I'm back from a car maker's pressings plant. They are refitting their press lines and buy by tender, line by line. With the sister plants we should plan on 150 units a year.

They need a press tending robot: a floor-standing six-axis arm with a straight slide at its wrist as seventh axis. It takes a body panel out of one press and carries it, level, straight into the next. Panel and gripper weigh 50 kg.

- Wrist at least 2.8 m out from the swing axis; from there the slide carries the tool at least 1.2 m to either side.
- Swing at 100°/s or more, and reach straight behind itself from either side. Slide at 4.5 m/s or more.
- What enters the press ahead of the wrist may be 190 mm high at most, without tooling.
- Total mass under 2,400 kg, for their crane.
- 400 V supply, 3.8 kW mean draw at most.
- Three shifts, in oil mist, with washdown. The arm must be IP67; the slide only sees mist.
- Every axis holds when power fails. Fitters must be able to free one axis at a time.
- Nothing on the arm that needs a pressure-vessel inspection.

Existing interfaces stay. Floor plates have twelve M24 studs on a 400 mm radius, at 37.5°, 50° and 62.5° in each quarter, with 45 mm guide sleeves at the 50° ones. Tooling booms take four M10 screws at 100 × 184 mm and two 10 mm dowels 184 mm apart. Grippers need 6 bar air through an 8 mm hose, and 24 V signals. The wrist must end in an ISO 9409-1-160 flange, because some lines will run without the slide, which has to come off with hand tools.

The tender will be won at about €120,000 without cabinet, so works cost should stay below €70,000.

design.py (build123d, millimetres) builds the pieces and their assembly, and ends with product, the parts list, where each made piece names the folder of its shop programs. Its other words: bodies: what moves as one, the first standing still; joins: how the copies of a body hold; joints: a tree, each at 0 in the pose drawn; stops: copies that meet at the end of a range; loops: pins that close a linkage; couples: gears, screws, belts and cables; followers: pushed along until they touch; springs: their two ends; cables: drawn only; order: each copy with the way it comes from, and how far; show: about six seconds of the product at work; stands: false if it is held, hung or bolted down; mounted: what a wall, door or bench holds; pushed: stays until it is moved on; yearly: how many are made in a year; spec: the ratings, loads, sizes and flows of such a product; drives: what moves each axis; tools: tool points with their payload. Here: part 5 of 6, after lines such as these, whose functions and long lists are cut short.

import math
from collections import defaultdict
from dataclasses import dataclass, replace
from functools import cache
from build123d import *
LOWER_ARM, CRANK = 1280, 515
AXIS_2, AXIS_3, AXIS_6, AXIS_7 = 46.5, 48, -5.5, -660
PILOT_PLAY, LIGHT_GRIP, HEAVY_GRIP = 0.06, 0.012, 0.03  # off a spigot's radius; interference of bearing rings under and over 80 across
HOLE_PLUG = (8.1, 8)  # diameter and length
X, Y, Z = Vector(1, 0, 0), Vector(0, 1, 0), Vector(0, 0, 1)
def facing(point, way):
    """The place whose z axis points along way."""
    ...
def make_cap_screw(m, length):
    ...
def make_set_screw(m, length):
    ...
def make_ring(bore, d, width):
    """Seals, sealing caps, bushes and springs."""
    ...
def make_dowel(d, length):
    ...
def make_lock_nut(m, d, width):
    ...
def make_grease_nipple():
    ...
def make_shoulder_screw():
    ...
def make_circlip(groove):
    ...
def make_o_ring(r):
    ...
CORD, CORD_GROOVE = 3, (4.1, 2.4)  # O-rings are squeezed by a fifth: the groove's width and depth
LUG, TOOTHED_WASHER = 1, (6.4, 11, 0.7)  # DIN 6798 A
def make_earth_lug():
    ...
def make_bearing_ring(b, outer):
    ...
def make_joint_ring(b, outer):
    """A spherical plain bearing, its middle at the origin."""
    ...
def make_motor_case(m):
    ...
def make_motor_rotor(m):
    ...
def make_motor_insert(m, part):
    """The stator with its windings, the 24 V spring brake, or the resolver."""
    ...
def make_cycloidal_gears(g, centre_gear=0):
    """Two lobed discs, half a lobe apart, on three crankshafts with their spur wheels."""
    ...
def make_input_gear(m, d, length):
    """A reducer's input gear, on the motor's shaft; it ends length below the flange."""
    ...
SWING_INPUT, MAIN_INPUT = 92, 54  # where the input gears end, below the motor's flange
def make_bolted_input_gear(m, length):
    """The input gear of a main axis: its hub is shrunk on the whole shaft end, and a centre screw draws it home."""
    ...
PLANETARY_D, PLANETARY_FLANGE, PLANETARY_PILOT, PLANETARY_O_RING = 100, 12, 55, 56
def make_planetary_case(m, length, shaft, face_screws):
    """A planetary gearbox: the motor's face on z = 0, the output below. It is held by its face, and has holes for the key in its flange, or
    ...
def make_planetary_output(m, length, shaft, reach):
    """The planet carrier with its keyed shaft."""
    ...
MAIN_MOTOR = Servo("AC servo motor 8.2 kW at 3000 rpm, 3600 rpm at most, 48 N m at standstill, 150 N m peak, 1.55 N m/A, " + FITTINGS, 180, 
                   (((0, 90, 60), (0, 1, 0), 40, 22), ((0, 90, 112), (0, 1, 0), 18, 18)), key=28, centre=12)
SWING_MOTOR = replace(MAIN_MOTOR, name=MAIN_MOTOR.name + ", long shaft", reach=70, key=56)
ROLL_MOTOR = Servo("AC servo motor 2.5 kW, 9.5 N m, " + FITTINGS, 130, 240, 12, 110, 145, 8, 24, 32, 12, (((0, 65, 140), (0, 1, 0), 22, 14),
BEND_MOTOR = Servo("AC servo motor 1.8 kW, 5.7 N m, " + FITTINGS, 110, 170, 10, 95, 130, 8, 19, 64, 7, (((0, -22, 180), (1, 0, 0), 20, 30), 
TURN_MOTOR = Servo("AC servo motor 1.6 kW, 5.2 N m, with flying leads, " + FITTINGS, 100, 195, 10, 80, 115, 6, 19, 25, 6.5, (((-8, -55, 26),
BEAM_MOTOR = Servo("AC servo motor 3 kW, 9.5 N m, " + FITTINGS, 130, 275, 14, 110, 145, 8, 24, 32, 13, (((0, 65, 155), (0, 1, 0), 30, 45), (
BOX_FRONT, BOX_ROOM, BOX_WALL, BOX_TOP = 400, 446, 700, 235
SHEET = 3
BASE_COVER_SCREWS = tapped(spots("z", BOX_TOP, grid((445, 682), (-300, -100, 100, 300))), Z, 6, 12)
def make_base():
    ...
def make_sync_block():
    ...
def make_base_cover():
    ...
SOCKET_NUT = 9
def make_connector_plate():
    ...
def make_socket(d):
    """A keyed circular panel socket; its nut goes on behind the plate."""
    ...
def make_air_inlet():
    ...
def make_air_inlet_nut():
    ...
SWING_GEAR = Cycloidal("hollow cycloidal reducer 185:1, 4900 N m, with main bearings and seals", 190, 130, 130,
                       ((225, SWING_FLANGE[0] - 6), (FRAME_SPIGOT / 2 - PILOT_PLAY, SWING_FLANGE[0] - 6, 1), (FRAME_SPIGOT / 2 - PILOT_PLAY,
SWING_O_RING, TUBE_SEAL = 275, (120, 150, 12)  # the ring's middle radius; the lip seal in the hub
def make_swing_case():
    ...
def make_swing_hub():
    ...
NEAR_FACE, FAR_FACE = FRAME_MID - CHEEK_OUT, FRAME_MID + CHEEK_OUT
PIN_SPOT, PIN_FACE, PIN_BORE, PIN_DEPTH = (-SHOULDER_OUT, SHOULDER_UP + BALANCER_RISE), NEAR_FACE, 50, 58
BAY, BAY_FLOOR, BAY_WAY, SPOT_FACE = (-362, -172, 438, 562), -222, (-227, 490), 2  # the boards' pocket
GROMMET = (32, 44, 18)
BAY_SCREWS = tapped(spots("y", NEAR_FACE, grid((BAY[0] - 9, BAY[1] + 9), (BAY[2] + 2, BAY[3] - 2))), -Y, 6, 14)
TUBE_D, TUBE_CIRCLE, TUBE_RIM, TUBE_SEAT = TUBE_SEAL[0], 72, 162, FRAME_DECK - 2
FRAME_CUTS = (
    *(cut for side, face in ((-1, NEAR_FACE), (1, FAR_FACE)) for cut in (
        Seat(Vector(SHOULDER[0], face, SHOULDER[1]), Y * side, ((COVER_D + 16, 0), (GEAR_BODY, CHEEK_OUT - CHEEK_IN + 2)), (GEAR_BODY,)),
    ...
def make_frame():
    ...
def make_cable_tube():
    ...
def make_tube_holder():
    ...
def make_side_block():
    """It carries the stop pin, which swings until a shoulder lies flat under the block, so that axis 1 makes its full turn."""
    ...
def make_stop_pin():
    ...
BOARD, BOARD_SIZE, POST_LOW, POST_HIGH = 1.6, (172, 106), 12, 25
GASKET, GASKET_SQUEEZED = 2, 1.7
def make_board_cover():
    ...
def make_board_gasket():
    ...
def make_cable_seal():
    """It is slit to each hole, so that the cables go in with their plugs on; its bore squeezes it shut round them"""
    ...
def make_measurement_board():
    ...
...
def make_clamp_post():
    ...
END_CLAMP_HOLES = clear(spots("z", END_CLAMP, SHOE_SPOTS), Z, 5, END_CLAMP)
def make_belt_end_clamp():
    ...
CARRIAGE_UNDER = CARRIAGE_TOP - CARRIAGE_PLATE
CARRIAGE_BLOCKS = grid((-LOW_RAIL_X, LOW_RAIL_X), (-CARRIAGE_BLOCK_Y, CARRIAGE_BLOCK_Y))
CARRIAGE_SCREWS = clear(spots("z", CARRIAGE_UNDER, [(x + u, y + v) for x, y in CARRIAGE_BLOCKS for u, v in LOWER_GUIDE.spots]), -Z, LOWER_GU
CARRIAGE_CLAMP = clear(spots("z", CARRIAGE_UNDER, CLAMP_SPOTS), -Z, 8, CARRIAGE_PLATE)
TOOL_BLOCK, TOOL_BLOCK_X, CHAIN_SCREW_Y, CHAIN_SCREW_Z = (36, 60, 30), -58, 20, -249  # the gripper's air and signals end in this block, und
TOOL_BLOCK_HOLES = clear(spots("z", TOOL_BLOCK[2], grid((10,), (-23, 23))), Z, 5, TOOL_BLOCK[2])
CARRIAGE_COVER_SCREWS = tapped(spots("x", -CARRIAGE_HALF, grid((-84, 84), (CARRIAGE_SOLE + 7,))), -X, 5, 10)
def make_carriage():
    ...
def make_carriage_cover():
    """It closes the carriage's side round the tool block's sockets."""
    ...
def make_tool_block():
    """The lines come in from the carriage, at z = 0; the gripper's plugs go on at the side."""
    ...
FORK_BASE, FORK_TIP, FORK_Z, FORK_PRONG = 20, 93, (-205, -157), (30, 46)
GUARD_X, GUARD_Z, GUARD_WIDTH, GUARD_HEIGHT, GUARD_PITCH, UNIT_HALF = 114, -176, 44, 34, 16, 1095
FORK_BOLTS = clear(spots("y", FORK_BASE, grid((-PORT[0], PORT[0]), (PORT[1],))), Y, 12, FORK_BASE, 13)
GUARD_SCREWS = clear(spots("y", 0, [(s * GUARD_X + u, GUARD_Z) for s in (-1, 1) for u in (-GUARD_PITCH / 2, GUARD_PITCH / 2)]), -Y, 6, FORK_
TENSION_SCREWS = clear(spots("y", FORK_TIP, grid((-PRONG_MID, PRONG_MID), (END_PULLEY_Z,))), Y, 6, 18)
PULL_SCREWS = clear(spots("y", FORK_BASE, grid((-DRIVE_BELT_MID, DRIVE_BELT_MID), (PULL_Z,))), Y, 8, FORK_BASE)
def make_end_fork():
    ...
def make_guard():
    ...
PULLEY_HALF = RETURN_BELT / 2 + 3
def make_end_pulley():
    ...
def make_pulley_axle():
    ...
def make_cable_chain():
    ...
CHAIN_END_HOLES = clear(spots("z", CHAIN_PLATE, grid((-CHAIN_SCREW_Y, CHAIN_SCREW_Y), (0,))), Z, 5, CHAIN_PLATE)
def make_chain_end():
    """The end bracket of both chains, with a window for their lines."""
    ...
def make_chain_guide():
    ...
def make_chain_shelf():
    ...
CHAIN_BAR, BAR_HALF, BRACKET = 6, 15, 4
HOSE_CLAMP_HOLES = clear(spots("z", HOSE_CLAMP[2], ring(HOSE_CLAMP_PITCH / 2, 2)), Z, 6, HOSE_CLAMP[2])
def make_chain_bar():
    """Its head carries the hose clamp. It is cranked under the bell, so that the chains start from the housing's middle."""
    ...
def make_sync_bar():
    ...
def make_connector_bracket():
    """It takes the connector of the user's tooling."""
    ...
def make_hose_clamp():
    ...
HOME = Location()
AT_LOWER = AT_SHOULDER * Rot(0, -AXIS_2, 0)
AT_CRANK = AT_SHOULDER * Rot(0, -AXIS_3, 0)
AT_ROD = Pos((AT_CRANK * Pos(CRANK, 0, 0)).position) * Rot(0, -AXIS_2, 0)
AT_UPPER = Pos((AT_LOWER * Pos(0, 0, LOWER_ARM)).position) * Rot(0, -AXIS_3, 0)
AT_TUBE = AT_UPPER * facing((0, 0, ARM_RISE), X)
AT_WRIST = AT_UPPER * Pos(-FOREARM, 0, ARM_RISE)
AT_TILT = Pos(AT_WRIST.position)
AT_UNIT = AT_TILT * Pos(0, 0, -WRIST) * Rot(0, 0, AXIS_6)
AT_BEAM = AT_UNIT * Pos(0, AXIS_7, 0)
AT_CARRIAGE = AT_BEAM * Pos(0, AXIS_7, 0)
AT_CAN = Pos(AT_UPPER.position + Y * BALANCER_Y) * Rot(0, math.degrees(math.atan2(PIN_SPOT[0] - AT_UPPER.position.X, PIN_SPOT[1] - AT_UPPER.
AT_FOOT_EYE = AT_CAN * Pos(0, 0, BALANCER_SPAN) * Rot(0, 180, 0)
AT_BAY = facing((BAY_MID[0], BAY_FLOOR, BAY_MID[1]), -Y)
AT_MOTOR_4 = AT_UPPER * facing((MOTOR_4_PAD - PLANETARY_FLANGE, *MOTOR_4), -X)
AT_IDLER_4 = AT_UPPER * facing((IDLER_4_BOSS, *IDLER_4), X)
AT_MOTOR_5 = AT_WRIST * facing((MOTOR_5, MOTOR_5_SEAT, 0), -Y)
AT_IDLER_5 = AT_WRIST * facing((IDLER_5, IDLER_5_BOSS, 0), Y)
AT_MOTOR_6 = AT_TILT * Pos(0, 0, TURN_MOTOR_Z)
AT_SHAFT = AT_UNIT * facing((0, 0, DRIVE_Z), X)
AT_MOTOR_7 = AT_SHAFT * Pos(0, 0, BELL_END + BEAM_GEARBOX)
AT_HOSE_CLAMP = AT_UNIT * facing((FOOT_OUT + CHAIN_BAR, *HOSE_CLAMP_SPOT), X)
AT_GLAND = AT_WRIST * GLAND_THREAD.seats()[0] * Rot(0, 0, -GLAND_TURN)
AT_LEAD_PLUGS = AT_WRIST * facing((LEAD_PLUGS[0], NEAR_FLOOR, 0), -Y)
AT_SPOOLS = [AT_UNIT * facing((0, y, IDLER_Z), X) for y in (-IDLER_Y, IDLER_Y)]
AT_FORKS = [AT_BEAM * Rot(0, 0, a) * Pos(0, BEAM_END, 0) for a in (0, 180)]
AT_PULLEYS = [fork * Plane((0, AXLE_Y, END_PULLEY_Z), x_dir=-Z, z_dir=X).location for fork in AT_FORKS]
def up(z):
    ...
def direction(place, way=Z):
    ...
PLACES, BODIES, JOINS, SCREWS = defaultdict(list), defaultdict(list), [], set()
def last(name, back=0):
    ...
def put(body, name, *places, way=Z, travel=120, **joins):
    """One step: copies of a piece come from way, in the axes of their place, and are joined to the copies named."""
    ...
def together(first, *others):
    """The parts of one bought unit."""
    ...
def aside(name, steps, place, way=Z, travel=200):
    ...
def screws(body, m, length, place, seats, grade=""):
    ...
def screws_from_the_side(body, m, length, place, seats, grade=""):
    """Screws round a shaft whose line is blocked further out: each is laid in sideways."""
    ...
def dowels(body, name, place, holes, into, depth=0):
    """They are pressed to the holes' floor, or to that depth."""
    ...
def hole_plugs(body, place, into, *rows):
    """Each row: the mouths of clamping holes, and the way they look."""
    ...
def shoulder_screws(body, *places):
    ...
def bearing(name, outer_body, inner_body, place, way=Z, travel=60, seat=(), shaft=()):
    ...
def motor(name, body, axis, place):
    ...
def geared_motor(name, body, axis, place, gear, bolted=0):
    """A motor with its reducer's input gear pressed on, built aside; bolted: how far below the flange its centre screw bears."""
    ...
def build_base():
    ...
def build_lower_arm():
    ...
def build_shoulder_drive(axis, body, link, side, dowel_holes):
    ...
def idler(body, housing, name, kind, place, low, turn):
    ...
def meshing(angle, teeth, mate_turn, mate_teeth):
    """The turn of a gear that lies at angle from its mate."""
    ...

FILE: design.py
def build_upper_arm():
    yield put("upper arm", "Arm housing", AT_UPPER)
    yield bearing("Nose bearing", "upper arm", "forearm", AT_TUBE * facing((0, 0, NOSE_SEAT), -Z), travel=80, seat="Arm housing-1")
    yield put("upper arm", "Nose seal", AT_TUBE * up(NOSE + 1), way=-Z, travel=30, press="Arm housing-1")
    yield put("forearm", "Tube shaft", AT_TUBE, way=-Z, travel=520, press="Nose bearing inner ring-1")
    yield bearing("Tail bearing", "upper arm", "forearm", AT_TUBE * up(TAIL_SEAT), travel=150, seat="Arm housing-1", shaft="Tube shaft-1")
    for key in (AT_TUBE, AT_TUBE * Rot(0, 0, 180)):
        yield {"put": put("forearm", "Tube key", key)["put"], "path": [direction(key, X * 14), direction(key, Z * 120)]}
    yield put("forearm", "Roll wheel", AT_TUBE * up(ROLL_FACE[0]), travel=130, press="Tube shaft-1")
    yield put("forearm", "Tube nut", AT_TUBE * up(ROLL_FACE[1]), travel=60)
    idler_turn = meshing(IDLER_ANGLE, ROLL_TEETH[1], 0, ROLL_TEETH[0])
    yield from idler("idler 4", "upper arm", "Roll idler", "Roll idler", AT_IDLER_4, -IDLER_4_LOW, idler_turn)
    yield put("upper arm", "Eccentric bush", AT_IDLER_4 * Rot(0, 0, ROLL_ANGLE - THROW_ANGLE), travel=50)
    axle = AT_UPPER * facing((IDLER_4_BOSS, *AXLE_4), X) * Rot(0, 0, ROLL_ANGLE + THROW_ANGLE)
    yield put("upper arm", "Eccentric axle", axle, travel=70)
    yield screws("upper arm", 12, 70, axle, [up(AXLE_4_TOP - AXLE_4_SUNK)], "12.9")
    turn = Rot(0, 0, -meshing(math.degrees(math.atan2(MOTOR_4[1] - IDLER_4[1], MOTOR_4[0] - IDLER_4[0])), ROLL_TEETH[2], idler_turn, ROLL_TEETH[1]))
    gearbox = [together(put("upper arm", "Roll gearbox case", AT_MOTOR_4), put("pinion 4", "Roll gearbox output", AT_MOTOR_4 * turn)),
               put("upper arm", "Gearbox O-ring", AT_MOTOR_4 * up(CORD_GROOVE[1] / 2 - PLANETARY_FLANGE), way=-Z, travel=130),
               put("pinion 4", "Roll pinion", AT_MOTOR_4 * turn * facing((0, 0, MOTOR_4_PAD - PLANETARY_FLANGE - ROLL_FACE[0]), -Z), travel=50, press="Roll gearbox output-1")]
    yield from aside("roll gearbox", gearbox, AT_MOTOR_4, travel=130)
    yield from geared_motor("Roll motor", "upper arm", 4, AT_MOTOR_4 * Rot(0, 0, -90), "Roll sun gear")
    yield screws("upper arm", 8, 40, AT_MOTOR_4, ROLL_MOTOR.seats())
    cover = AT_UPPER * facing((CASE_RIM, 0, 0), X)
    steps = [put("upper arm", "Gear case cover", cover), put("upper arm", "Tail seal", AT_TUBE * up(CASE_RIM + 18), way=-Z, travel=40, press="Gear case cover-1"),
             put("upper arm", "Pinion bearing", cover * Pos(*MOTOR_4, 0), way=-Z, travel=30, press="Gear case cover-1")]
    yield put("upper arm", "Cover dowel", *(AT_UPPER * seat for seat in CASE_DOWELS.seats(-CASE_DOWELS.depth)), travel=30, press="Arm housing-1")
    yield from aside("gear case cover", steps, cover, travel=60)
    yield screws("upper arm", 6, 25, cover, CASE_COVER_HOLES.seats())
    for hole in (CASE_PLUG, CASE_DRAIN):
        yield put("upper arm", "Oil plug", AT_UPPER * hole.seats()[0], travel=20)


def build_elbow(side):
    out, shaft = AT_UPPER * facing((0, 0, 0), side * Y), "Elbow shaft" if side > 0 else "Balancer shaft"
    yield put("upper arm", shaft, out, travel=160, press="Arm housing-1")
    if side > 0:
        yield screws("upper arm", 16, 200, out, [up(TIE_SEAT)])
    yield put("lower arm", "Elbow seal", out * up(ELBOW_SEAT - 14), travel=220, press="Lower arm-1")
    yield bearing("Elbow bearing", "lower arm", "upper arm", out * up(ELBOW_SEAT), travel=220, seat="Lower arm-1", shaft=last(shaft))
    yield put("upper arm", "Elbow nut", out * up(ELBOW_CONE), travel=200)
    yield put("lower arm", "Sealing cap 100" if side > 0 else "Elbow outer seal", out * up(EAR_OUT - 8), travel=180, press="Lower arm-1")


def build_rod():
    ends = (("crank", AT_CRANK), ("upper arm", AT_UPPER))
    steps = [put("rod", "Parallel rod", AT_ROD), *(bearing("Rod bearing", "rod", body, link * facing((CRANK, 0, 0), Y), way=-Z, seat="Parallel rod-1") for body, link in ends),
             put("rod", "Rod circlip", *(AT_ROD * facing(groove.centre, groove.way) for groove in ROD_GROOVES), travel=30),
             *(put("rod", "Grease nipple", AT_ROD * hole.seats()[0], travel=20) for hole in ROD_NIPPLES), *hole_plugs("rod", AT_ROD, "Parallel rod-1", (ROD_CLAMPS.points, -Y))]
    yield from aside("rod", steps, AT_ROD, way=X, travel=250)
    for body, link in ends:
        pin = link * facing((CRANK, 0, 0), Y)
        yield put(body, "Rod pin", pin, way=-Z, travel=180)
        yield put(body, "Pin sleeve", pin, travel=90)
        yield put(body, "Rod nut", pin * up(FORK_OUT + 3), travel=30)
        yield put(body, "Lock screw", link * facing((CRANK + PIN_R + 25, -50, 0), X), travel=40)


def build_balancer():
    piston, clip = AT_CAN * up(PISTON_FACE), facing(EYE_GROOVE.centre, EYE_GROOVE.way)
    bar = [put("drawbar", "Drawbar", piston * up(PISTON_HUB)), put("drawbar", "Balancer eye", AT_FOOT_EYE, way=-Z, weld="Drawbar-1"),
           bearing("Eye bearing", "drawbar", "frame", AT_FOOT_EYE * facing((0, 0, 0), -Y), seat="Balancer eye-1"), put("drawbar", "Eye circlip", AT_FOOT_EYE * clip, travel=20),
           put("drawbar", "Grease nipple", AT_FOOT_EYE * EYE_NIPPLE.seats()[0], travel=20),
           *aside("balancer cap", [put("can", "Can cap", AT_CAN * up(CAP_FACE)), put("can", "Bar bush", AT_CAN * up(CAP_FACE), travel=40, press="Can cap-1"),
                                   put("can", "Breather", AT_CAN * up(CAP_FACE) * BREATHER_THREAD.seats()[0], travel=20)], AT_CAN, way=-Z, travel=520)]
    for level, after in ((PACK + GUIDE, "Spring guide"), (0, "Piston")):
        bar += [put("drawbar", f"{size} spring", piston * up(level + step), way=-Z, travel=480) for size, step in (("Inner", STEP), ("Outer", 0))]
        bar.append(put("spring guide", after, piston * up(PACK), way=-Z, travel=300) if level else put("drawbar", after, piston, way=-Z, travel=40))
    bar += [screws("drawbar", 20, 60, piston, [facing((0, 0, PISTON_SCREW_SEAT), -Z)]), put("drawbar", "Guide ring", piston * up(RING_Z + 0.1)) | {"in_place": "opened"}]
    can = [put("can", "Can tube", AT_CAN), put("can", "Can lid", AT_CAN * up(EYE_FOOT), way=-Z, weld="Can tube-1"), put("can", "Balancer eye", AT_CAN, way=-Z, weld="Can lid-1"),
           bearing("Eye bearing", "can", "upper arm", AT_CAN * facing((0, 0, 0), -Y), seat="Balancer eye-2"), put("can", "Eye circlip", AT_CAN * clip, travel=20),
           put("can", "Grease nipple", AT_CAN * EYE_NIPPLE.seats()[0], travel=20)]
    pin = facing((PIN_SPOT[0], 0, PIN_SPOT[1]), -Y)
    yield put("frame", "Balancer pin", pin, travel=80, press="Frame-1")
    yield screws("frame", 12, 130, pin, [up(PIN_SCREW_SEAT)])
    yield from aside("balancer", [*bar, *aside("can", can, AT_CAN, way=-Z, travel=700)], AT_CAN, way=-Y, travel=300)
    yield put("frame", "Eye nut", pin * up(EYE_OUT), travel=30)
    yield put("upper arm", "Eye nut", AT_UPPER * facing((0, -EYE_OUT, 0), -Y), travel=30)
    for k, (body, eye) in enumerate((("drawbar", AT_FOOT_EYE), ("can", AT_CAN)), 1):
        yield put(body, "Eye cover", eye * facing((0, 0, 0), -Y), travel=30, press=f"Balancer eye-{k}")


def build_tilt_housing():
    case, carrier = (place * facing((0, 0, TURN_GEAR_Z), -Z) for place in (AT_TILT, AT_TILT * Rot(0, 0, AXIS_6)))
    drive = [together(put("tilt housing", "Turn reducer case", case), put("flange", "Turn reducer carrier", carrier), put("flange", "Turn reducer gears", carrier)),
             put("flange", "Sealing cap 20", carrier * up(TURN_GEAR.length - 6), travel=20, press="Turn reducer carrier-1"),
             *geared_motor("Turn motor", "tilt housing", 6, AT_MOTOR_6, "Turn input gear"), screws("tilt housing", 6, 20, AT_MOTOR_6, TURN_MOTOR.seats()),
             *(put("tilt housing", "Small plug", case * plug.seats()[0], travel=20) for plug in TURN_PLUGS)]
    yield put("tilt housing", "Tilt housing", AT_TILT)
    yield from hole_plugs("tilt housing", AT_TILT, "Tilt housing-1", (TILT_CLAMPS.points, Z))
    yield from aside("turn drive", drive, case, travel=300)
    yield screws("tilt housing", 8, 20, case, TURN_CASE_BOLTS.seats())
    yield put("flange", "Turning disc", AT_UNIT * facing((0, 0, 0), -Z), travel=20)
    yield put("flange", "Cover dowel", carrier * TURN_DOWEL.seats(-8)[0], travel=50, press="Turning disc-1")
    yield screws("flange", 8, 25, AT_UNIT * facing((0, 0, 0), -Z), DISC_BOLTS.seats(), "12.9")
    yield dowels("tilt housing", "Sync dowel", AT_TILT, SYNC_PAD_DOWELS, "Tilt housing-1")
    yield put("tilt housing", "Sync plate", AT_TILT * SYNC_FACE, travel=20)
    yield screws("tilt housing", 6, 16, AT_TILT, SYNC_PAD_SCREW.seats(SYNC_PLATE[1]))

def build_wrist():
    case, carrier = (place * facing((0, BEND_GEAR_Y, 0), -Y) for place in (AT_WRIST, AT_TILT))
    near = AT_TILT * facing((0, 0, 0), -Y)
    yield put("forearm", "Wrist housing", AT_WRIST)
    yield put("forearm", "Wrist damper", *(AT_WRIST * facing((WRIST_WALL, 0, z), -X) for z in WRIST_DAMPER_Z), travel=30)
    yield shoulder_screws("forearm", *(AT_WRIST * seat for seat in WRIST_DAMPER.seats()))
    yield put("forearm", "Small plug", *(AT_WRIST * seat for seat in GREASE_PLUGS.seats()), travel=40)
    yield put("forearm", "Hose gland", AT_GLAND, travel=30)
    yield put("forearm", "Lead plugs", AT_LEAD_PLUGS, travel=40)
    yield screws("forearm", 5, 10, AT_LEAD_PLUGS, LEAD_PLUG_HOLES.seats())
    geared = [motor("Bend motor", "forearm", 5, AT_MOTOR_5), put("rotor 5", "Bend pinion", AT_WRIST * facing((MOTOR_5, BEND_FACE[0], 0), Y), travel=30, press="Bend motor rotor-1")]
    yield from aside("motor 5", geared, AT_MOTOR_5, travel=320)
    yield screws("forearm", 8, 25, AT_MOTOR_5, BEND_MOTOR.seats())
    yield from aside("tilt housing", list(build_tilt_housing()), AT_WRIST, way=-X, travel=350)
    yield put("tilt housing", "Bend dowel", AT_TILT * TILT_DOWEL.seats(-TILT_DOWEL.depth)[0], press="Tilt housing-1")
    reducer = [together(put("forearm", "Bend reducer case", case), put("tilt housing", "Bend reducer carrier", carrier), put("tilt housing", "Bend reducer gears", carrier), put("input 5", "Bend input shaft", case)),
               put("forearm", "Bend case O-ring", case * up(BEND_CASE_GROOVE)) | {"in_place": "opened"}, put("tilt housing", "Bend carrier O-ring", carrier * up(BEND_GEAR.length - CORD_GROOVE[1] / 2), travel=20)]
    yield from aside("reducer 5", reducer, case, way=-Z, travel=120)
    yield screws("forearm", 8, 25, case, BEND_CASE_BOLTS.seats(), "12.9")
    yield screws("tilt housing", 10, 75, carrier, BEND_OUTPUT_BOLTS.seats(), "12.9")
    yield bearing("Trunnion bearing", "forearm", "tilt housing", near * up(-NEAR_FLOOR - TRUNNION_BEARING.width), seat="Wrist housing-1")
    yield put("tilt housing", "Trunnion", near, travel=60, press="Trunnion bearing inner ring-1")
    yield screws("tilt housing", 6, 45, near, TRUNNION_HOLES.seats())
    yield put("input 5", "Bend wheel", AT_WRIST * facing((0, BEND_FACE[0], 0), Y), travel=30, press="Bend input shaft-1")
    yield from idler("idler 5", "forearm", "Bend idler", "Idler", AT_IDLER_5, -IDLER_5_LOW, 180 / BEND_TEETH[1])
    yield put("forearm", "Idler axle", AT_IDLER_5, travel=70)
    for name, rim, holes in (("Wrist gear cover", FAR_RIM, FAR_COVER_HOLES), ("Wrist cable cover", NEAR_RIM, NEAR_COVER_HOLES)):
        yield put("forearm", name, AT_WRIST * Pos(0, rim, 0), way=holes.way, travel=40)
        yield screws("forearm", 6, 20, AT_WRIST * Pos(0, rim, 0), holes.seats())
    yield put("forearm", "Small plug", *(AT_WRIST * Pos(0, FAR_RIM, 0) * seat for seat in FAR_COVER_PLUGS.seats()), travel=20)


def wheel_on_bearings(body, carrier, name, place, half):
    yield put(body, name, place)
    for side in (-1, 1):
        yield bearing("Pulley bearing", body, carrier, place * facing((0, 0, side * (half - PULLEY_BEARING.width)), side * Z), travel=20, seat=last(name))
        yield put(carrier, "Side washer", place * facing((0, 0, side * half), side * Z), travel=10)


def build_drive_housing():
    yield put("flange", "Drive housing", AT_UNIT)
    yield put("drive shaft", "Drive pulley", AT_SHAFT, AT_SHAFT * Rot(0, 180, 0), way=-Y)
    *pulley_keys, coupling_key = (AT_SHAFT * place for place in key_places())
    shaft = [put("drive shaft", "Drive shaft", AT_SHAFT, clamp=["Drive pulley-1", "Drive pulley-2"]), put("drive shaft", "Shaft key", *pulley_keys, way=Y, travel=10)]
    yield from aside("drive shaft", shaft, AT_SHAFT, travel=200)
    yield put("drive shaft", "Shaft spacer", AT_SHAFT * up(-BEARING_X), way=-Z, travel=40)
    for side in (-1, 1):
        yield bearing("Shaft bearing", "flange", "drive shaft", AT_SHAFT * facing((0, 0, side * BEARING_X), side * Z), travel=90, seat="Drive housing-1", shaft="Drive shaft-1")
    cap, bell = (AT_UNIT * facing((side * BOX_HALF, 0, DRIVE_Z), side * X) for side in (-1, 1))
    yield put("flange", "Shaft cap", cap, travel=20)
    yield screws("flange", 5, 16, cap, SHAFT_CAP_HOLES.seats())
    yield {"put": put("drive shaft", "Shaft key", coupling_key)["put"], "path": [direction(AT_SHAFT, Y * 10), direction(AT_SHAFT, Z * 80)]}
    gearbox = [together(put("flange", "Beam gearbox case", AT_MOTOR_7), put("drive shaft", "Beam gearbox output", AT_MOTOR_7 * Rot(0, 0, 90))), put("flange", "Bell", bell, way=-Z),
               screws("flange", 8, 20, bell, [facing(p - Z * 10, -Z) for p in BELL_HOLES[1].points]),
               put("drive shaft", "Coupling", AT_SHAFT * up(COUPLING_X), way=-Z, clamp=["Beam gearbox output-1", "Drive shaft-1"])]
    yield from aside("beam gearbox", gearbox, bell, travel=80)
    yield from screws_from_the_side("flange", 6, 20, bell, BELL_HOLES[0].seats())
    yield from geared_motor("Beam motor", "flange", 7, AT_MOTOR_7, "Beam sun gear")
    yield screws("flange", 8, 25, AT_MOTOR_7, BEAM_MOTOR.seats())
    yield put("flange", "Connector bracket", AT_UNIT * facing((BRACKET_X, 0, 0), X), travel=10)
    yield screws("flange", 6, 12, AT_UNIT, BRACKET_SCREWS.seats(BRACKET))
    yield put("flange", "Upper rail block", *(AT_UNIT * Pos(x, y, BEAM_TOP) for x, y in FEET), way=-Z, travel=20)
    yield screws("flange", 5, 16, AT_UNIT, FOOT_SCREWS.seats())
    yield put("flange", "Cover dowel", *(AT_UNIT * seat for seat in ROOF_DOWELS.seats(-ROOF_DOWELS.depth)), travel=30, press="Drive housing-1")
    yield put("flange", "Adapter plate", AT_UNIT, travel=40)
    yield screws("flange", 12, 40, AT_UNIT, ROOF_HOLES.seats())
    yield put("flange", "Pilot ring", AT_UNIT, travel=20, press="Adapter plate-1")
    yield put("flange", "Flange dowel", AT_UNIT * Pos(*TOOL_SPOTS[0], -12), travel=30, press="Adapter plate-1")


def rail_seats(x, level, way):
    return [AT_BEAM * facing((side, 0, level), way) for side in (-x, x)]


def chain_end(body, place):
    yield put(body, "Chain end", place, travel=20)
    yield screws(body, 5, 10, place, CHAIN_END_HOLES.seats())


def build_end_fork(k, fork, axle):
    yield put("beam", "End fork", fork)
    yield from aside(f"end pulley {k}", list(wheel_on_bearings(f"end pulley {k}", "beam", "End pulley", axle, PULLEY_HALF)), axle, way=-X, travel=80)
    yield put("beam", "Pulley axle", axle, travel=100)
    yield screws("beam", 6, 40, fork, TENSION_SCREWS.seats())
    yield put("beam", "Guard", *(fork * Pos(x, FORK_BASE, GUARD_Z) for x in (-GUARD_X, GUARD_X)), way=Y, travel=10)
    yield screws("beam", 6, 25, fork, GUARD_SCREWS.seats())


def build_carriage():
    yield put("carriage", "Carriage", AT_CARRIAGE)
    yield put("carriage", "Rail block", *(AT_CARRIAGE * facing((x, y, BEAM_SOLE), -Z) for x, y in CARRIAGE_BLOCKS), way=-Z, travel=20)
    yield screws("carriage", 4, 20, AT_CARRIAGE, CARRIAGE_SCREWS.seats())
    yield from chain_end("carriage", AT_CARRIAGE * Plane((-CARRIAGE_HALF, 0, CHAIN_SCREW_Z), x_dir=-Y, z_dir=-X).location)
    tools = AT_CARRIAGE * facing((TOOL_BLOCK_X, 0, CARRIAGE_UNDER), -Z)
    yield put("carriage", "Tool block", tools, travel=20)
    yield screws("carriage", 5, 40, tools, TOOL_BLOCK_HOLES.seats())
    yield put("carriage", "Carriage cover", AT_CARRIAGE * facing((-CARRIAGE_HALF - SHEET, 0, 0), X), way=-Z, travel=20)
    yield screws("carriage", 5, 10, AT_CARRIAGE, CARRIAGE_COVER_SCREWS.seats(SHEET))


def build_beam():
    yield put("beam", "Beam", AT_BEAM)
    for name, guide, seats, end, length in (("Upper rail", UPPER_GUIDE, rail_seats(RAIL_X, BEAM_TOP, Z), RAIL_END, 20), ("Lower rail", LOWER_GUIDE, rail_seats(LOW_RAIL_X, BEAM_SOLE, -Z), LOW_RAIL_END, 16)):
        yield put("beam", name, *seats, travel=30)
        yield screws("beam", guide.screw, length, HOME, [seat * Pos(0, y, guide.seat) for seat in seats for y in rail_spots(end)])
    yield from aside("carriage", list(build_carriage()), AT_BEAM, way=-Y, travel=350)
    yield put("beam", "Chain guide", *(AT_BEAM * Pos(0, y, 0) for y in (-GUIDE_Y, GUIDE_Y)), way=-Z, travel=20)
    yield screws("beam", 5, 10, AT_BEAM, GUIDE_SCREWS.seats(SHEET))
    yield put("beam", "Chain shelf", *(AT_BEAM * Pos(0, y, 0) for y in (-GUIDE_Y, GUIDE_Y)), way=-X, travel=60)
    yield screws("beam", 5, 10, AT_BEAM, SHELF_SCREWS.seats(SHEET))


def build_stops():
    for turn in (0, 180):
        stop = AT_BEAM * Rot(0, 0, turn) * Pos(0, BEAM_STOP_Y, TROUGH_FLOOR)
        steps = [put("beam", "Beam stop", stop), put("beam", "Buffer", *(stop * seat for seat in BEAM_STOP_THREADS.seats(BEAM_STOP_Y - BEAM_BUFFER_Y)), travel=40)]
        yield from aside(f"beam stop {turn}", steps, stop, way=Y, travel=220)
        yield dowels("beam", "Buffer dowel", stop, BEAM_STOP_DOWELS, [last("Beam stop"), "Beam-1"], BUFFER_DOWEL)
        yield screws("beam", 8, 35, stop, BEAM_STOP_HOLES.seats())
        stop = AT_BEAM * Rot(0, 0, turn) * Pos(0, STOP_BLOCK_Y, BEAM_SOLE) * Rot(0, 180, 0)
        yield from aside(f"stop {turn}", [put("beam", "Stop block", stop), put("beam", "Buffer", stop * STOP_BLOCK_THREAD.seats()[0], travel=110)], stop, travel=70)
        yield dowels("beam", "Buffer dowel", stop, STOP_BLOCK_DOWELS, [last("Stop block"), "Beam-1"], STOP_BLOCK[2] + 10)
        yield screws("beam", 8, 40, stop, STOP_BLOCK_HOLES.seats())


def build_belts():
    past_carriage = {"path": [direction(AT_BEAM, Y * 210), [0, 0, -120]]}
    for k, shoe in enumerate([fork * Pos(x, 0, BELT_BED) for fork in AT_FORKS for x in (-DRIVE_BELT_MID, DRIVE_BELT_MID)], 1):
        clamp = shoe * up(SHOE_SOLE + BELT)
        steps = [put("beam", "Belt shoe", shoe), put("beam", "Belt end clamp", clamp, travel=20), screws("beam", 5, 16, clamp, END_CLAMP_HOLES.seats())]
        yield from aside(f"belt end {k}", steps, shoe, way=Y, travel=100)
    yield put("beam", "Drive belt", AT_BEAM, AT_BEAM * Rot(0, 0, 180)) | {"in_place": "threaded"}  # its ends are laid in the shoes before these are closed
    for k, (fork, axle) in enumerate(zip(AT_FORKS, AT_PULLEYS), 1):
        yield from aside(f"end fork {k}", list(build_end_fork(k, fork, axle)), fork, way=Y, travel=20)
        yield screws("beam", 12, 30, fork, FORK_BOLTS.seats())
        yield screws("beam", 8, 35, fork, PULL_SCREWS.seats())
    anchors = [AT_UNIT * Rot(0, 0, turn) * Pos(0, CLAMP_Y, BELT_BACK) for turn in (0, 180)]
    for k, anchor in enumerate(anchors, 1):  # each is closed on its end of the belt, pushed into its niche and drawn tight
        steps = [put("flange", "Belt clamp", anchor * up(-BELT - CLAMP_PLATE)), put("flange", "Belt anchor", anchor, travel=20), screws("flange", 8, 50, anchor, ANCHOR_HOLES[0].seats())]
        yield {"group": f"belt anchor {k}", "steps": steps}
        yield {"put": [f"@belt anchor {k}"], "path": [direction(anchor, Y * 70), [0, 0, 60]]}
        yield screws("flange", 8, 40, anchor, ANCHOR_HOLES[1].seats())
    yield put("carriage", "Belt clamp", AT_CARRIAGE * up(CARRIAGE_TOP + CLAMP_POST + CLAMP_PLATE) * Rot(0, 180, 0)) | past_carriage
    yield put("beam", "Return belt", AT_BEAM) | {"in_place": "threaded"}
    yield put("carriage", "Clamp post", AT_CARRIAGE * up(CARRIAGE_TOP)) | past_carriage
    yield dowels("carriage", "Flange dowel", AT_CARRIAGE * up(CARRIAGE_TOP), POST_DOWELS, ["Clamp post-1", "Carriage-1"]) | {"travel": 60}
    yield screws("carriage", 8, 60, AT_CARRIAGE, CARRIAGE_CLAMP.seats())


def build_linear_unit():
    yield from aside("drive housing", list(build_drive_housing()), AT_UNIT, way=-Z, travel=30)
    yield screws("flange", 12, 30, AT_UNIT, FLANGE_BOLTS.seats())
    yield put("flange", "Belt wrap", AT_UNIT, AT_UNIT * Rot(0, 0, 180)) | {"in_place": "threaded"}
    for k, place in enumerate(AT_SPOOLS, 1):
        yield from aside(f"spool {k}", list(wheel_on_bearings(f"spool {k}", "flange", "Spool", place, SPOOL_HALF)), place, way=-Y, travel=90)
        yield put("flange", "Spool axle", place, way=-Z, travel=190, press="Drive housing-1")
    striker = AT_UNIT * facing((0, 0, BOX_SOLE), -Z)
    yield dowels("flange", "Cover dowel", AT_UNIT, STRIKER_DOWELS, "Drive housing-1")
    yield put("flange", "Striker", striker, travel=30)
    yield screws("flange", 6, 25, striker, STRIKER_HOLES[0].seats(), "12.9")
    yield from aside("beam", list(build_beam()), AT_BEAM, way=-Y, travel=650)
    yield from build_stops()
    yield from build_belts()
    bar = AT_UNIT * facing((FOOT_OUT, 0, 0), X)
    yield {"group": "chain bar", "steps": [put("flange", "Chain bar", bar), *chain_end("flange", bar * Pos(0, CHAIN_SCREW_Z, CHAIN_BAR))]}
    yield {"put": ["@chain bar"], "path": [direction(AT_UNIT, way) for way in (X * 2, Y * 200, X * 150)]}
    yield put("flange", "Sync bar", AT_UNIT * facing((-FOOT_OUT - CHAIN_BAR, 0, 0), X), way=-Z, travel=20)
    for holes in (BAR_SCREWS, SYNC_SCREWS):
        yield screws("flange", 6, 16, AT_UNIT, holes.seats(CHAIN_BAR))
    yield put("flange", "Hose clamp", AT_HOSE_CLAMP, travel=20)
    yield screws("flange", 6, 50, AT_HOSE_CLAMP, HOSE_CLAMP_HOLES.seats())
    yield put("beam", "Cable chain", AT_BEAM, rests=[f"Chain {part}-{k}" for part in ("guide", "shelf") for k in (1, 2)]) | {"in_place": "threaded"}


def build_robot():
    yield from build_base()
    yield from aside("lower arm", list(build_lower_arm()), HOME, travel=700)
    yield from build_shoulder_drive(2, "lower arm", AT_LOWER, -1, ARM_DOWELS)
    yield from build_shoulder_drive(3, "crank", AT_CRANK, 1, CRANK_DOWELS)
    yield from aside("upper arm", list(build_upper_arm()), AT_LOWER, travel=300)
    yield from build_elbow(-1)
    yield from build_elbow(1)
    yield from build_rod()
    yield from build_balancer()
    yield dowels("forearm", "Forearm dowel", AT_TUBE, TUBE_DOWELS, "Tube shaft-1")
    yield put("forearm", "Extension", AT_TUBE, way=-Z, travel=20)
    yield from screws_from_the_side("forearm", 10, 30, AT_TUBE, EXTENSION_HOLES[0].seats(), "12.9")
    yield dowels("forearm", "Forearm dowel", AT_TUBE, NECK_DOWELS, "Extension-1")
    yield from aside("wrist", list(build_wrist()), AT_WRIST, way=-X, travel=20)
    yield from screws_from_the_side("forearm", 8, 30, AT_TUBE, EXTENSION_HOLES[1].seats(), "12.9")
    yield from build_linear_unit()
    yield put("frame", "Board gasket", AT_BAY * up(BAY_FLOOR - NEAR_FACE), travel=20)
    yield put("frame", "Board cover", AT_BAY * up(BAY_FLOOR - NEAR_FACE + GASKET_SQUEEZED), travel=20)
    yield screws("frame", 6, 16, HOME, BAY_SCREWS.seats(GASKET_SQUEEZED + SHEET))
    yield put("base", "Base cover", up(BOX_TOP), travel=10)
    yield screws("base", 6, 12, HOME, BASE_COVER_SCREWS.seats(SHEET))


ORDER = list(build_robot())

if __name__ == "__main__":
    assembly = Compound(children=[
        *[at * make_base() for at in PLACES["Base"]],  # Base
        *[at * make_base_cover() for at in PLACES["Base cover"]],  # Base cover
        *[at * make_connector_plate() for at in PLACES["Connector plate"]],  # Connector plate
        *[at * make_frame() for at in PLACES["Frame"]],  # Frame
        *[at * make_cable_tube() for at in PLACES["Cable tube"]],  # Cable tube
        *[at * make_tube_holder() for at in PLACES["Tube holder"]],  # Tube holder
        *[at * make_arm_holder() for at in PLACES["Arm holder"]],  # Arm holder
        *[at * make_board_gasket() for at in PLACES["Board gasket"]],  # Board gasket
        *[at * make_belt_shoe() for at in PLACES["Belt shoe"]],  # Belt shoe
        *[at * make_side_block() for at in PLACES["Side block"]],  # Side block
        *[at * make_stop_pin() for at in PLACES["Stop pin"]],  # Stop pin
        *[at * make_board_cover() for at in PLACES["Board cover"]],  # Board cover
        *[at * make_measurement_board() for at in PLACES["Measurement board"]],  # Measurement board
        *[at * make_brake_board() for at in PLACES["Brake release board"]],  # Brake release board
        *[at * make_gear_cover() for at in PLACES["Gear cover"]],  # Gear cover
        *[at * make_damper() for at in PLACES["Damper"]],  # Damper
        *[at * make_arm_damper() for at in PLACES["Arm damper"]],  # Arm damper
        *[at * make_lower_arm() for at in PLACES["Lower arm"]],  # Lower arm
        *[at * make_bearing_spacer() for at in PLACES["Bearing spacer"]],  # Bearing spacer
        *[at * make_crank() for at in PLACES["Crank"]],  # Crank
        *[at * make_rod() for at in PLACES["Parallel rod"]],  # Parallel rod
        *[at * make_rod_pin() for at in PLACES["Rod pin"]],  # Rod pin
        *[at * make_pin_sleeve() for at in PLACES["Pin sleeve"]],  # Pin sleeve
        *[at * make_elbow_shaft() for at in PLACES["Elbow shaft"]],  # Elbow shaft
        *[at * make_balancer_shaft() for at in PLACES["Balancer shaft"]],  # Balancer shaft
        *[at * make_balancer_pin() for at in PLACES["Balancer pin"]],  # Balancer pin
        *[at * make_balancer_eye() for at in PLACES["Balancer eye"]],  # Balancer eye
        *[at * make_can_lid() for at in PLACES["Can lid"]],  # Can lid
        *[at * make_can_tube() for at in PLACES["Can tube"]],  # Can tube
        *[at * make_can_cap() for at in PLACES["Can cap"]],  # Can cap
        *[at * make_drawbar() for at in PLACES["Drawbar"]],  # Drawbar
        *[at * make_piston() for at in PLACES["Piston"]],  # Piston
        *[at * make_spring_guide() for at in PLACES["Spring guide"]],  # Spring guide
        *[at * make_outer_spring() for at in PLACES["Outer spring"]],  # Outer spring
        *[at * make_inner_spring() for at in PLACES["Inner spring"]],  # Inner spring
        *[at * make_arm_housing() for at in PLACES["Arm housing"]],  # Arm housing
        *[at * make_case_cover() for at in PLACES["Gear case cover"]],  # Gear case cover
        *[at * make_tube_shaft() for at in PLACES["Tube shaft"]],  # Tube shaft
        *[at * make_extension() for at in PLACES["Extension"]],  # Extension
        *[at * make_wheel_4() for at in PLACES["Roll wheel"]],  # Roll wheel
        *[at * make_idler_4() for at in PLACES["Roll idler"]],  # Roll idler
        *[at * make_pinion_4() for at in PLACES["Roll pinion"]],  # Roll pinion
        *[at * make_wheel_5() for at in PLACES["Bend wheel"]],  # Bend wheel
        *[at * make_idler_5() for at in PLACES["Bend idler"]],  # Bend idler
        *[at * make_pinion_5() for at in PLACES["Bend pinion"]],  # Bend pinion
        *[at * make_idler_axle() for at in PLACES["Idler axle"]],  # Idler axle
        *[at * make_eccentric_axle() for at in PLACES["Eccentric axle"]],  # Eccentric axle
        *[at * make_eccentric_bush() for at in PLACES["Eccentric bush"]],  # Eccentric bush
        *[at * make_wrist_housing() for at in PLACES["Wrist housing"]],  # Wrist housing
        *[at * make_far_cover() for at in PLACES["Wrist gear cover"]],  # Wrist gear cover
        *[at * make_near_cover() for at in PLACES["Wrist cable cover"]],  # Wrist cable cover
        *[at * make_trunnion() for at in PLACES["Trunnion"]],  # Trunnion
        *[at * make_tilt_housing() for at in PLACES["Tilt housing"]],  # Tilt housing
        *[at * make_sync_block() for at in PLACES["Sync block"]],  # Sync block
        *[at * make_sync_plate() for at in PLACES["Sync plate"]],  # Sync plate
        *[at * make_turning_disc() for at in PLACES["Turning disc"]],  # Turning disc
        *[at * make_pilot_ring() for at in PLACES["Pilot ring"]],  # Pilot ring
        *[at * make_drive_housing() for at in PLACES["Drive housing"]],  # Drive housing
        *[at * make_adapter_plate() for at in PLACES["Adapter plate"]],  # Adapter plate
        *[at * make_wrist_damper() for at in PLACES["Wrist damper"]],  # Wrist damper
        *[at * make_drive_shaft() for at in PLACES["Drive shaft"]],  # Drive shaft
        *[at * make_shaft_spacer() for at in PLACES["Shaft spacer"]],  # Shaft spacer
        *[at * make_shaft_cap() for at in PLACES["Shaft cap"]],  # Shaft cap
        *[at * make_bell() for at in PLACES["Bell"]],  # Bell
        *[at * make_spool() for at in PLACES["Spool"]],  # Spool
        *[at * make_spool_axle() for at in PLACES["Spool axle"]],  # Spool axle
        *[at * make_connector_bracket() for at in PLACES["Connector bracket"]],  # Connector bracket
        *[at * make_chain_bar() for at in PLACES["Chain bar"]],  # Chain bar
        *[at * make_sync_bar() for at in PLACES["Sync bar"]],  # Sync bar
        *[at * make_stop_block() for at in PLACES["Stop block"]],  # Stop block
        *[at * make_beam_stop() for at in PLACES["Beam stop"]],  # Beam stop
        *[at * make_striker() for at in PLACES["Striker"]],  # Striker
        *[at * make_beam() for at in PLACES["Beam"]],  # Beam
        *[at * make_buffer() for at in PLACES["Buffer"]],  # Buffer
        *[at * make_end_fork() for at in PLACES["End fork"]],  # End fork
        *[at * make_guard() for at in PLACES["Guard"]],  # Guard
        *[at * make_end_pulley() for at in PLACES["End pulley"]],  # End pulley
        *[at * make_pulley_axle() for at in PLACES["Pulley axle"]],  # Pulley axle
        *[at * make_belt_end_clamp() for at in PLACES["Belt end clamp"]],  # Belt end clamp
        *[at * make_belt_clamp() for at in PLACES["Belt clamp"]],  # Belt clamp
        *[at * make_belt_anchor() for at in PLACES["Belt anchor"]],  # Belt anchor
        *[at * make_clamp_post() for at in PLACES["Clamp post"]],  # Clamp post
        *[at * make_carriage() for at in PLACES["Carriage"]],  # Carriage
        *[at * make_carriage_cover() for at in PLACES["Carriage cover"]],  # Carriage cover
        *[at * make_chain_guide() for at in PLACES["Chain guide"]],  # Chain guide

        *[at * make_chain_shelf() for at in PLACES["Chain shelf"]],  # Chain shelf
        *[at * make_swing_case() for at in PLACES["Swing reducer case"]],  # Swing reducer case
        *[at * make_swing_hub() for at in PLACES["Swing reducer hub"]],  # Swing reducer hub
        *[at * make_cycloidal_gears(SWING_GEAR, 326) for at in PLACES["Swing reducer gears"]],  # Swing reducer gears
        *[at * make_bolted_input_gear(SWING_MOTOR, SWING_INPUT) for at in PLACES["Swing input gear"]],  # Swing input gear
        *[at * make_main_case() for at in PLACES["Main reducer case"]],  # Main reducer case
        *[at * make_main_carrier() for at in PLACES["Main reducer carrier"]],  # Main reducer carrier
        *[at * make_cycloidal_gears(MAIN_GEAR) for at in PLACES["Main reducer gears"]],  # Main reducer gears
        *[at * make_bolted_input_gear(MAIN_MOTOR, MAIN_INPUT) for at in PLACES["Main input gear"]],  # Main input gear
        *[at * make_bend_case() for at in PLACES["Bend reducer case"]],  # Bend reducer case
        *[at * make_bend_carrier() for at in PLACES["Bend reducer carrier"]],  # Bend reducer carrier
        *[at * make_cycloidal_gears(BEND_GEAR) for at in PLACES["Bend reducer gears"]],  # Bend reducer gears
        *[at * make_bend_input() for at in PLACES["Bend input shaft"]],  # Bend input shaft
        *[at * make_turn_case() for at in PLACES["Turn reducer case"]],  # Turn reducer case
        *[at * make_turn_carrier() for at in PLACES["Turn reducer carrier"]],  # Turn reducer carrier
        *[at * make_cycloidal_gears(TURN_GEAR) for at in PLACES["Turn reducer gears"]],  # Turn reducer gears
        *[at * make_input_gear(TURN_MOTOR, 15, 39) for at in PLACES["Turn input gear"]],  # Turn input gear
        *[at * make_planetary_case(ROLL_MOTOR, ROLL_GEARBOX, ROLL_SHAFT, False) for at in PLACES["Roll gearbox case"]],  # Roll gearbox case
        *[at * make_planetary_output(ROLL_MOTOR, ROLL_GEARBOX, ROLL_SHAFT, 58) for at in PLACES["Roll gearbox output"]],  # Roll gearbox output
        *[at * make_input_gear(ROLL_MOTOR, 20, 40) for at in PLACES["Roll sun gear"]],  # Roll sun gear
        *[at * make_planetary_case(BEAM_MOTOR, BEAM_GEARBOX, BEAM_SHAFT, True) for at in PLACES["Beam gearbox case"]],  # Beam gearbox case
        *[at * make_planetary_output(BEAM_MOTOR, BEAM_GEARBOX, BEAM_SHAFT, BEAM_GEARBOX_REACH) for at in PLACES["Beam gearbox output"]],  # Beam gearbox output
        *[at * make_input_gear(BEAM_MOTOR, 22, 40) for at in PLACES["Beam sun gear"]],  # Beam sun gear
        *[at * make_set_screw(10, 25) for at in PLACES["Lock screw"]],  # Lock screw
        *[at * make_dowel(20 + LIGHT_GRIP, 70) for at in PLACES["Stop dowel"]],  # Stop dowel
        *[at * make_dowel(12, 24) for at in PLACES["Flange dowel"]],  # Flange dowel
        *[at * make_dowel(8, 20) for at in PLACES["Cover dowel"]],  # Cover dowel
        *[at * make_dowel(10, 20) for at in PLACES["Bend dowel"]],  # Bend dowel
        *[at * make_dowel(16, 32) for at in PLACES["Carrier dowel"]],  # Carrier dowel
        *[at * make_dowel(10, 20) for at in PLACES["Forearm dowel"]],  # Forearm dowel
        *[at * make_dowel(12, BUFFER_DOWEL) for at in PLACES["Buffer dowel"]],  # Buffer dowel
        *[at * make_dowel(4, 12) for at in PLACES["Sync dowel"]],  # Sync dowel
        *[at * make_breather() for at in PLACES["Breather"]],  # Breather
        *[at * make_dowel(*HOLE_PLUG) for at in PLACES["Hole plug"]],  # Hole plug
        *[at * make_eye_cover() for at in PLACES["Eye cover"]],  # Eye cover
        *[at * make_grease_nipple() for at in PLACES["Grease nipple"]],  # Grease nipple
        *[at * make_ring(*SIDE_WASHER) for at in PLACES["Side washer"]],  # Side washer
        *[at * make_ring(*GUIDE_RING) for at in PLACES["Guide ring"]],  # Guide ring
        *[at * make_shoulder_screw() for at in PLACES["Shoulder screw"]],  # Shoulder screw
        *[at * make_earth_lug() for at in PLACES["Earth lug"]],  # Earth lug
        *[at * make_ring(*TOOTHED_WASHER) for at in PLACES["Toothed washer"]],  # Toothed washer
        *[at * make_circlip(IDLER_WHEEL_5.groove) for at in PLACES["Idler circlip"]],  # Idler circlip
        *[at * make_circlip(IDLER_WHEEL_4.groove) for at in PLACES["Roll idler circlip"]],  # Roll idler circlip
        *[at * make_circlip(EYE_GROOVE) for at in PLACES["Eye circlip"]],  # Eye circlip
        *[at * make_circlip(ROD_GROOVES[0]) for at in PLACES["Rod circlip"]],  # Rod circlip
        *[at * make_ring(PINION_BEARING.bore, PINION_BEARING.d, PINION_BEARING.width) for at in PLACES["Pinion bearing"]],  # Pinion bearing
        *[at * make_lock_nut(*ROD_NUT) for at in PLACES["Rod nut"]],  # Rod nut
        *[at * make_lock_nut(*ELBOW_NUT) for at in PLACES["Elbow nut"]],  # Elbow nut
        *[at * make_lock_nut(*EYE_NUT) for at in PLACES["Eye nut"]],  # Eye nut
        *[at * make_lock_nut(*TUBE_NUT) for at in PLACES["Tube nut"]],  # Tube nut
        *[at * make_ring(*TUBE_SEAL) for at in PLACES["Tube seal"]],  # Tube seal
        *[at * make_ring(0, 60, SEALING_CAPS[60]) for at in PLACES["Sealing cap 60"]],  # Sealing cap 60
        *[at * make_ring(*NOSE_SEAL) for at in PLACES["Nose seal"]],  # Nose seal
        *[at * make_ring(*TAIL_SEAL) for at in PLACES["Tail seal"]],  # Tail seal
        *[at * make_ring(*ELBOW_SEAL) for at in PLACES["Elbow seal"]],  # Elbow seal
        *[at * make_ring(*ELBOW_OUTER_SEAL) for at in PLACES["Elbow outer seal"]],  # Elbow outer seal
        *[at * make_ring(0, 120, SEALING_CAPS[120]) for at in PLACES["Sealing cap 120"]],  # Sealing cap 120
        *[at * make_ring(0, 100, SEALING_CAPS[100]) for at in PLACES["Sealing cap 100"]],  # Sealing cap 100
        *[at * make_ring(0, 35, SEALING_CAPS[35]) for at in PLACES["Sealing cap 35"]],  # Sealing cap 35
        *[at * make_ring(0, 20, SEALING_CAPS[20]) for at in PLACES["Sealing cap 20"]],  # Sealing cap 20
        *[at * make_ring(*GROMMET) for at in PLACES["Cable grommet"]],  # Cable grommet
        *[at * make_cable_seal() for at in PLACES["Cable seal"]],  # Cable seal
        *[at * make_o_ring(COVER_O_RING) for at in PLACES["O-ring"]],  # O-ring
        *[at * make_o_ring(SWING_O_RING) for at in PLACES["Swing O-ring"]],  # Swing O-ring
        *[at * make_o_ring((TUBE_D + CORD_GROOVE[0]) / 2) for at in PLACES["Tube O-ring"]],  # Tube O-ring
        *[at * make_o_ring(PLANETARY_O_RING) for at in PLACES["Gearbox O-ring"]],  # Gearbox O-ring
        *[at * make_o_ring(OUTPUT_O_RINGS["Inner carrier O-ring"]) for at in PLACES["Inner carrier O-ring"]],  # Inner carrier O-ring
        *[at * make_o_ring(OUTPUT_O_RINGS["Outer carrier O-ring"]) for at in PLACES["Outer carrier O-ring"]],  # Outer carrier O-ring
        *[at * make_o_ring(BEND_CASE_O_RING) for at in PLACES["Bend case O-ring"]],  # Bend case O-ring
        *[at * make_o_ring(BEND_O_RING) for at in PLACES["Bend carrier O-ring"]],  # Bend carrier O-ring
        *[at * make_set_screw(16, 10) for at in PLACES["Oil plug"]],  # Oil plug
        *[at * make_set_screw(10, 8) for at in PLACES["Small plug"]],  # Small plug
        *[at * make_tube_key() for at in PLACES["Tube key"]],  # Tube key
        *[at * make_shaft_key() for at in PLACES["Shaft key"]],  # Shaft key
        *[at * make_ring(*BAR_BUSH) for at in PLACES["Bar bush"]],  # Bar bush
        *[at * make_coupling() for at in PLACES["Coupling"]],  # Coupling
        *[at * make_socket(64) for at in PLACES["Power socket"]],  # Power socket
        *[at * make_lock_nut(64, 76, SOCKET_NUT) for at in PLACES["Power socket nut"]],  # Power socket nut
        *[at * make_socket(40) for at in PLACES["Signal socket"]],  # Signal socket
        *[at * make_lock_nut(40, 52, SOCKET_NUT) for at in PLACES["Signal socket nut"]],  # Signal socket nut
        *[at * make_standoff(POST_LOW) for at in PLACES["Standoff 12"]],  # Standoff 12
        *[at * make_standoff(POST_HIGH) for at in PLACES["Standoff 25"]],  # Standoff 25
        *[at * make_rail(UPPER_GUIDE, RAIL_END) for at in PLACES["Upper rail"]],  # Upper rail
        *[at * make_rail(LOWER_GUIDE, LOW_RAIL_END) for at in PLACES["Lower rail"]],  # Lower rail
        *[at * make_rail_block(LOWER_GUIDE) for at in PLACES["Rail block"]],  # Rail block
        *[at * make_rail_block(UPPER_GUIDE) for at in PLACES["Upper rail block"]],  # Upper rail block
        *[at * make_drive_pulley() for at in PLACES["Drive pulley"]],  # Drive pulley
        *[at * make_drive_belt() for at in PLACES["Drive belt"]],  # Drive belt
        *[at * make_belt_wrap() for at in PLACES["Belt wrap"]],  # Belt wrap
        *[at * make_return_belt() for at in PLACES["Return belt"]],  # Return belt
        *[at * make_cable_chain() for at in PLACES["Cable chain"]],  # Cable chain
        *[at * make_chain_end() for at in PLACES["Chain end"]],  # Chain end
        *[at * make_tool_block() for at in PLACES["Tool block"]],  # Tool block
        *[at * make_hose_gland() for at in PLACES["Hose gland"]],  # Hose gland
        *[at * make_hose_clamp() for at in PLACES["Hose clamp"]],  # Hose clamp
        *[at * make_lead_plugs() for at in PLACES["Lead plugs"]],  # Lead plugs
        *[at * make_air_inlet() for at in PLACES["Air inlet"]],  # Air inlet
        *[at * make_air_inlet_nut() for at in PLACES["Air inlet nut"]],  # Air inlet nut
        *[at * make_motor_case(SWING_MOTOR) for at in PLACES["Swing motor case"]],  # Swing motor case
        *[at * make_motor_rotor(SWING_MOTOR) for at in PLACES["Swing motor rotor"]],  # Swing motor rotor
        *[at * make_motor_insert(SWING_MOTOR, "stator") for at in PLACES["Swing motor stator"]],  # Swing motor stator
        *[at * make_motor_insert(SWING_MOTOR, "brake") for at in PLACES["Swing motor brake"]],  # Swing motor brake
        *[at * make_motor_insert(SWING_MOTOR, "resolver") for at in PLACES["Swing motor resolver"]],  # Swing motor resolver
        *[at * make_motor_case(MAIN_MOTOR) for at in PLACES["Main motor case"]],  # Main motor case
        *[at * make_motor_rotor(MAIN_MOTOR) for at in PLACES["Main motor rotor"]],  # Main motor rotor
        *[at * make_motor_insert(MAIN_MOTOR, "stator") for at in PLACES["Main motor stator"]],  # Main motor stator
        *[at * make_motor_insert(MAIN_MOTOR, "brake") for at in PLACES["Main motor brake"]],  # Main motor brake
        *[at * make_motor_insert(MAIN_MOTOR, "resolver") for at in PLACES["Main motor resolver"]],  # Main motor resolver
        *[at * make_motor_case(ROLL_MOTOR) for at in PLACES["Roll motor case"]],  # Roll motor case
        *[at * make_motor_rotor(ROLL_MOTOR) for at in PLACES["Roll motor rotor"]],  # Roll motor rotor
        *[at * make_motor_insert(ROLL_MOTOR, "stator") for at in PLACES["Roll motor stator"]],  # Roll motor stator
        *[at * make_motor_insert(ROLL_MOTOR, "brake") for at in PLACES["Roll motor brake"]],  # Roll motor brake
        *[at * make_motor_insert(ROLL_MOTOR, "resolver") for at in PLACES["Roll motor resolver"]],  # Roll motor resolver
        *[at * make_motor_case(BEND_MOTOR) for at in PLACES["Bend motor case"]],  # Bend motor case
        *[at * make_motor_rotor(BEND_MOTOR) for at in PLACES["Bend motor rotor"]],  # Bend motor rotor
        *[at * make_motor_insert(BEND_MOTOR, "stator") for at in PLACES["Bend motor stator"]],  # Bend motor stator
        *[at * make_motor_insert(BEND_MOTOR, "brake") for at in PLACES["Bend motor brake"]],  # Bend motor brake
        *[at * make_motor_insert(BEND_MOTOR, "resolver") for at in PLACES["Bend motor resolver"]],  # Bend motor resolver
        *[at * make_motor_case(TURN_MOTOR) for at in PLACES["Turn motor case"]],  # Turn motor case
        *[at * make_motor_rotor(TURN_MOTOR) for at in PLACES["Turn motor rotor"]],  # Turn motor rotor
        *[at * make_motor_insert(TURN_MOTOR, "stator") for at in PLACES["Turn motor stator"]],  # Turn motor stator
        *[at * make_motor_insert(TURN_MOTOR, "brake") for at in PLACES["Turn motor brake"]],  # Turn motor brake
        *[at * make_motor_insert(TURN_MOTOR, "resolver") for at in PLACES["Turn motor resolver"]],  # Turn motor resolver
        *[at * make_motor_case(BEAM_MOTOR) for at in PLACES["Beam motor case"]],  # Beam motor case
        *[at * make_motor_rotor(BEAM_MOTOR) for at in PLACES["Beam motor rotor"]],  # Beam motor rotor
        *[at * make_motor_insert(BEAM_MOTOR, "stator") for at in PLACES["Beam motor stator"]],  # Beam motor stator
        *[at * make_motor_insert(BEAM_MOTOR, "brake") for at in PLACES["Beam motor brake"]],  # Beam motor brake
        *[at * make_motor_insert(BEAM_MOTOR, "resolver") for at in PLACES["Beam motor resolver"]],  # Beam motor resolver
        *[at * make_bearing_ring(CRANK_BEARING, True) for at in PLACES["Crank bearing outer ring"]],  # Crank bearing outer ring
        *[at * make_bearing_ring(CRANK_BEARING, False) for at in PLACES["Crank bearing inner ring"]],  # Crank bearing inner ring
        *[at * make_joint_ring(ROD_BEARING, True) for at in PLACES["Rod bearing outer ring"]],  # Rod bearing outer ring
        *[at * make_joint_ring(ROD_BEARING, False) for at in PLACES["Rod bearing inner ring"]],  # Rod bearing inner ring
        *[at * make_bearing_ring(ELBOW_BEARING, True) for at in PLACES["Elbow bearing outer ring"]],  # Elbow bearing outer ring
        *[at * make_bearing_ring(ELBOW_BEARING, False) for at in PLACES["Elbow bearing inner ring"]],  # Elbow bearing inner ring
        *[at * make_joint_ring(EYE_BEARING, True) for at in PLACES["Eye bearing outer ring"]],  # Eye bearing outer ring
        *[at * make_joint_ring(EYE_BEARING, False) for at in PLACES["Eye bearing inner ring"]],  # Eye bearing inner ring
        *[at * make_bearing_ring(NOSE_BEARING, True) for at in PLACES["Nose bearing outer ring"]],  # Nose bearing outer ring
        *[at * make_bearing_ring(NOSE_BEARING, False) for at in PLACES["Nose bearing inner ring"]],  # Nose bearing inner ring
        *[at * make_bearing_ring(TAIL_BEARING, True) for at in PLACES["Tail bearing outer ring"]],  # Tail bearing outer ring
        *[at * make_bearing_ring(TAIL_BEARING, False) for at in PLACES["Tail bearing inner ring"]],  # Tail bearing inner ring
        *[at * make_bearing_ring(IDLER_BEARING, True) for at in PLACES["Idler bearing outer ring"]],  # Idler bearing outer ring
        *[at * make_bearing_ring(IDLER_BEARING, False) for at in PLACES["Idler bearing inner ring"]],  # Idler bearing inner ring
        *[at * make_bearing_ring(ROLL_IDLER_BEARING, True) for at in PLACES["Roll idler bearing outer ring"]],  # Roll idler bearing outer ring
        *[at * make_bearing_ring(ROLL_IDLER_BEARING, False) for at in PLACES["Roll idler bearing inner ring"]],  # Roll idler bearing inner ring
        *[at * make_bearing_ring(TRUNNION_BEARING, True) for at in PLACES["Trunnion bearing outer ring"]],  # Trunnion bearing outer ring
        *[at * make_bearing_ring(TRUNNION_BEARING, False) for at in PLACES["Trunnion bearing inner ring"]],  # Trunnion bearing inner ring
        *[at * make_bearing_ring(SHAFT_BEARING, True) for at in PLACES["Shaft bearing outer ring"]],  # Shaft bearing outer ring
        *[at * make_bearing_ring(SHAFT_BEARING, False) for at in PLACES["Shaft bearing inner ring"]],  # Shaft bearing inner ring
        *[at * make_bearing_ring(PULLEY_BEARING, True) for at in PLACES["Pulley bearing outer ring"]],  # Pulley bearing outer ring
        *[at * make_bearing_ring(PULLEY_BEARING, False) for at in PLACES["Pulley bearing inner ring"]],  # Pulley bearing inner ring
        *[at * make_cap_screw(4, 8) for at in PLACES["Screw M4x8"]],  # Screw M4x8
        *[at * make_cap_screw(4, 16) for at in PLACES["Screw M4x16"]],  # Screw M4x16
        *[at * make_cap_screw(4, 20) for at in PLACES["Screw M4x20"]],  # Screw M4x20
        *[at * make_cap_screw(5, 10) for at in PLACES["Screw M5x10"]],  # Screw M5x10
        *[at * make_cap_screw(5, 16) for at in PLACES["Screw M5x16"]],  # Screw M5x16
        *[at * make_cap_screw(5, 20) for at in PLACES["Screw M5x20"]],  # Screw M5x20
        *[at * make_cap_screw(5, 40) for at in PLACES["Screw M5x40"]],  # Screw M5x40
        *[at * make_cap_screw(6, 12) for at in PLACES["Screw M6x12"]],  # Screw M6x12
        *[at * make_cap_screw(6, 16) for at in PLACES["Screw M6x16"]],  # Screw M6x16
        *[at * make_cap_screw(6, 20) for at in PLACES["Screw M6x20"]],  # Screw M6x20
        *[at * make_cap_screw(6, 25) for at in PLACES["Screw M6x25"]],  # Screw M6x25
        *[at * make_cap_screw(6, 25) for at in PLACES["Screw M6x25 12.9"]],  # Screw M6x25 12.9
        *[at * make_cap_screw(6, 30) for at in PLACES["Screw M6x30"]],  # Screw M6x30
        *[at * make_cap_screw(6, 40) for at in PLACES["Screw M6x40"]],  # Screw M6x40
        *[at * make_cap_screw(6, 45) for at in PLACES["Screw M6x45"]],  # Screw M6x45
        *[at * make_cap_screw(6, 50) for at in PLACES["Screw M6x50"]],  # Screw M6x50
        *[at * make_cap_screw(8, 20) for at in PLACES["Screw M8x20"]],  # Screw M8x20
        *[at * make_cap_screw(8, 25) for at in PLACES["Screw M8x25"]],  # Screw M8x25
        *[at * make_cap_screw(8, 25) for at in PLACES["Screw M8x25 12.9"]],  # Screw M8x25 12.9
        *[at * make_cap_screw(8, 30) for at in PLACES["Screw M8x30 12.9"]],  # Screw M8x30 12.9
        *[at * make_cap_screw(8, 35) for at in PLACES["Screw M8x35"]],  # Screw M8x35
        *[at * make_cap_screw(8, 40) for at in PLACES["Screw M8x40"]],  # Screw M8x40
        *[at * make_cap_screw(8, 50) for at in PLACES["Screw M8x50"]],  # Screw M8x50
        *[at * make_cap_screw(8, 60) for at in PLACES["Screw M8x60"]],  # Screw M8x60
        *[at * make_cap_screw(10, 30) for at in PLACES["Screw M10x30 12.9"]],  # Screw M10x30 12.9
        *[at * make_cap_screw(10, 75) for at in PLACES["Screw M10x75 12.9"]],  # Screw M10x75 12.9
        *[at * make_cap_screw(12, 30) for at in PLACES["Screw M12x30"]],  # Screw M12x30
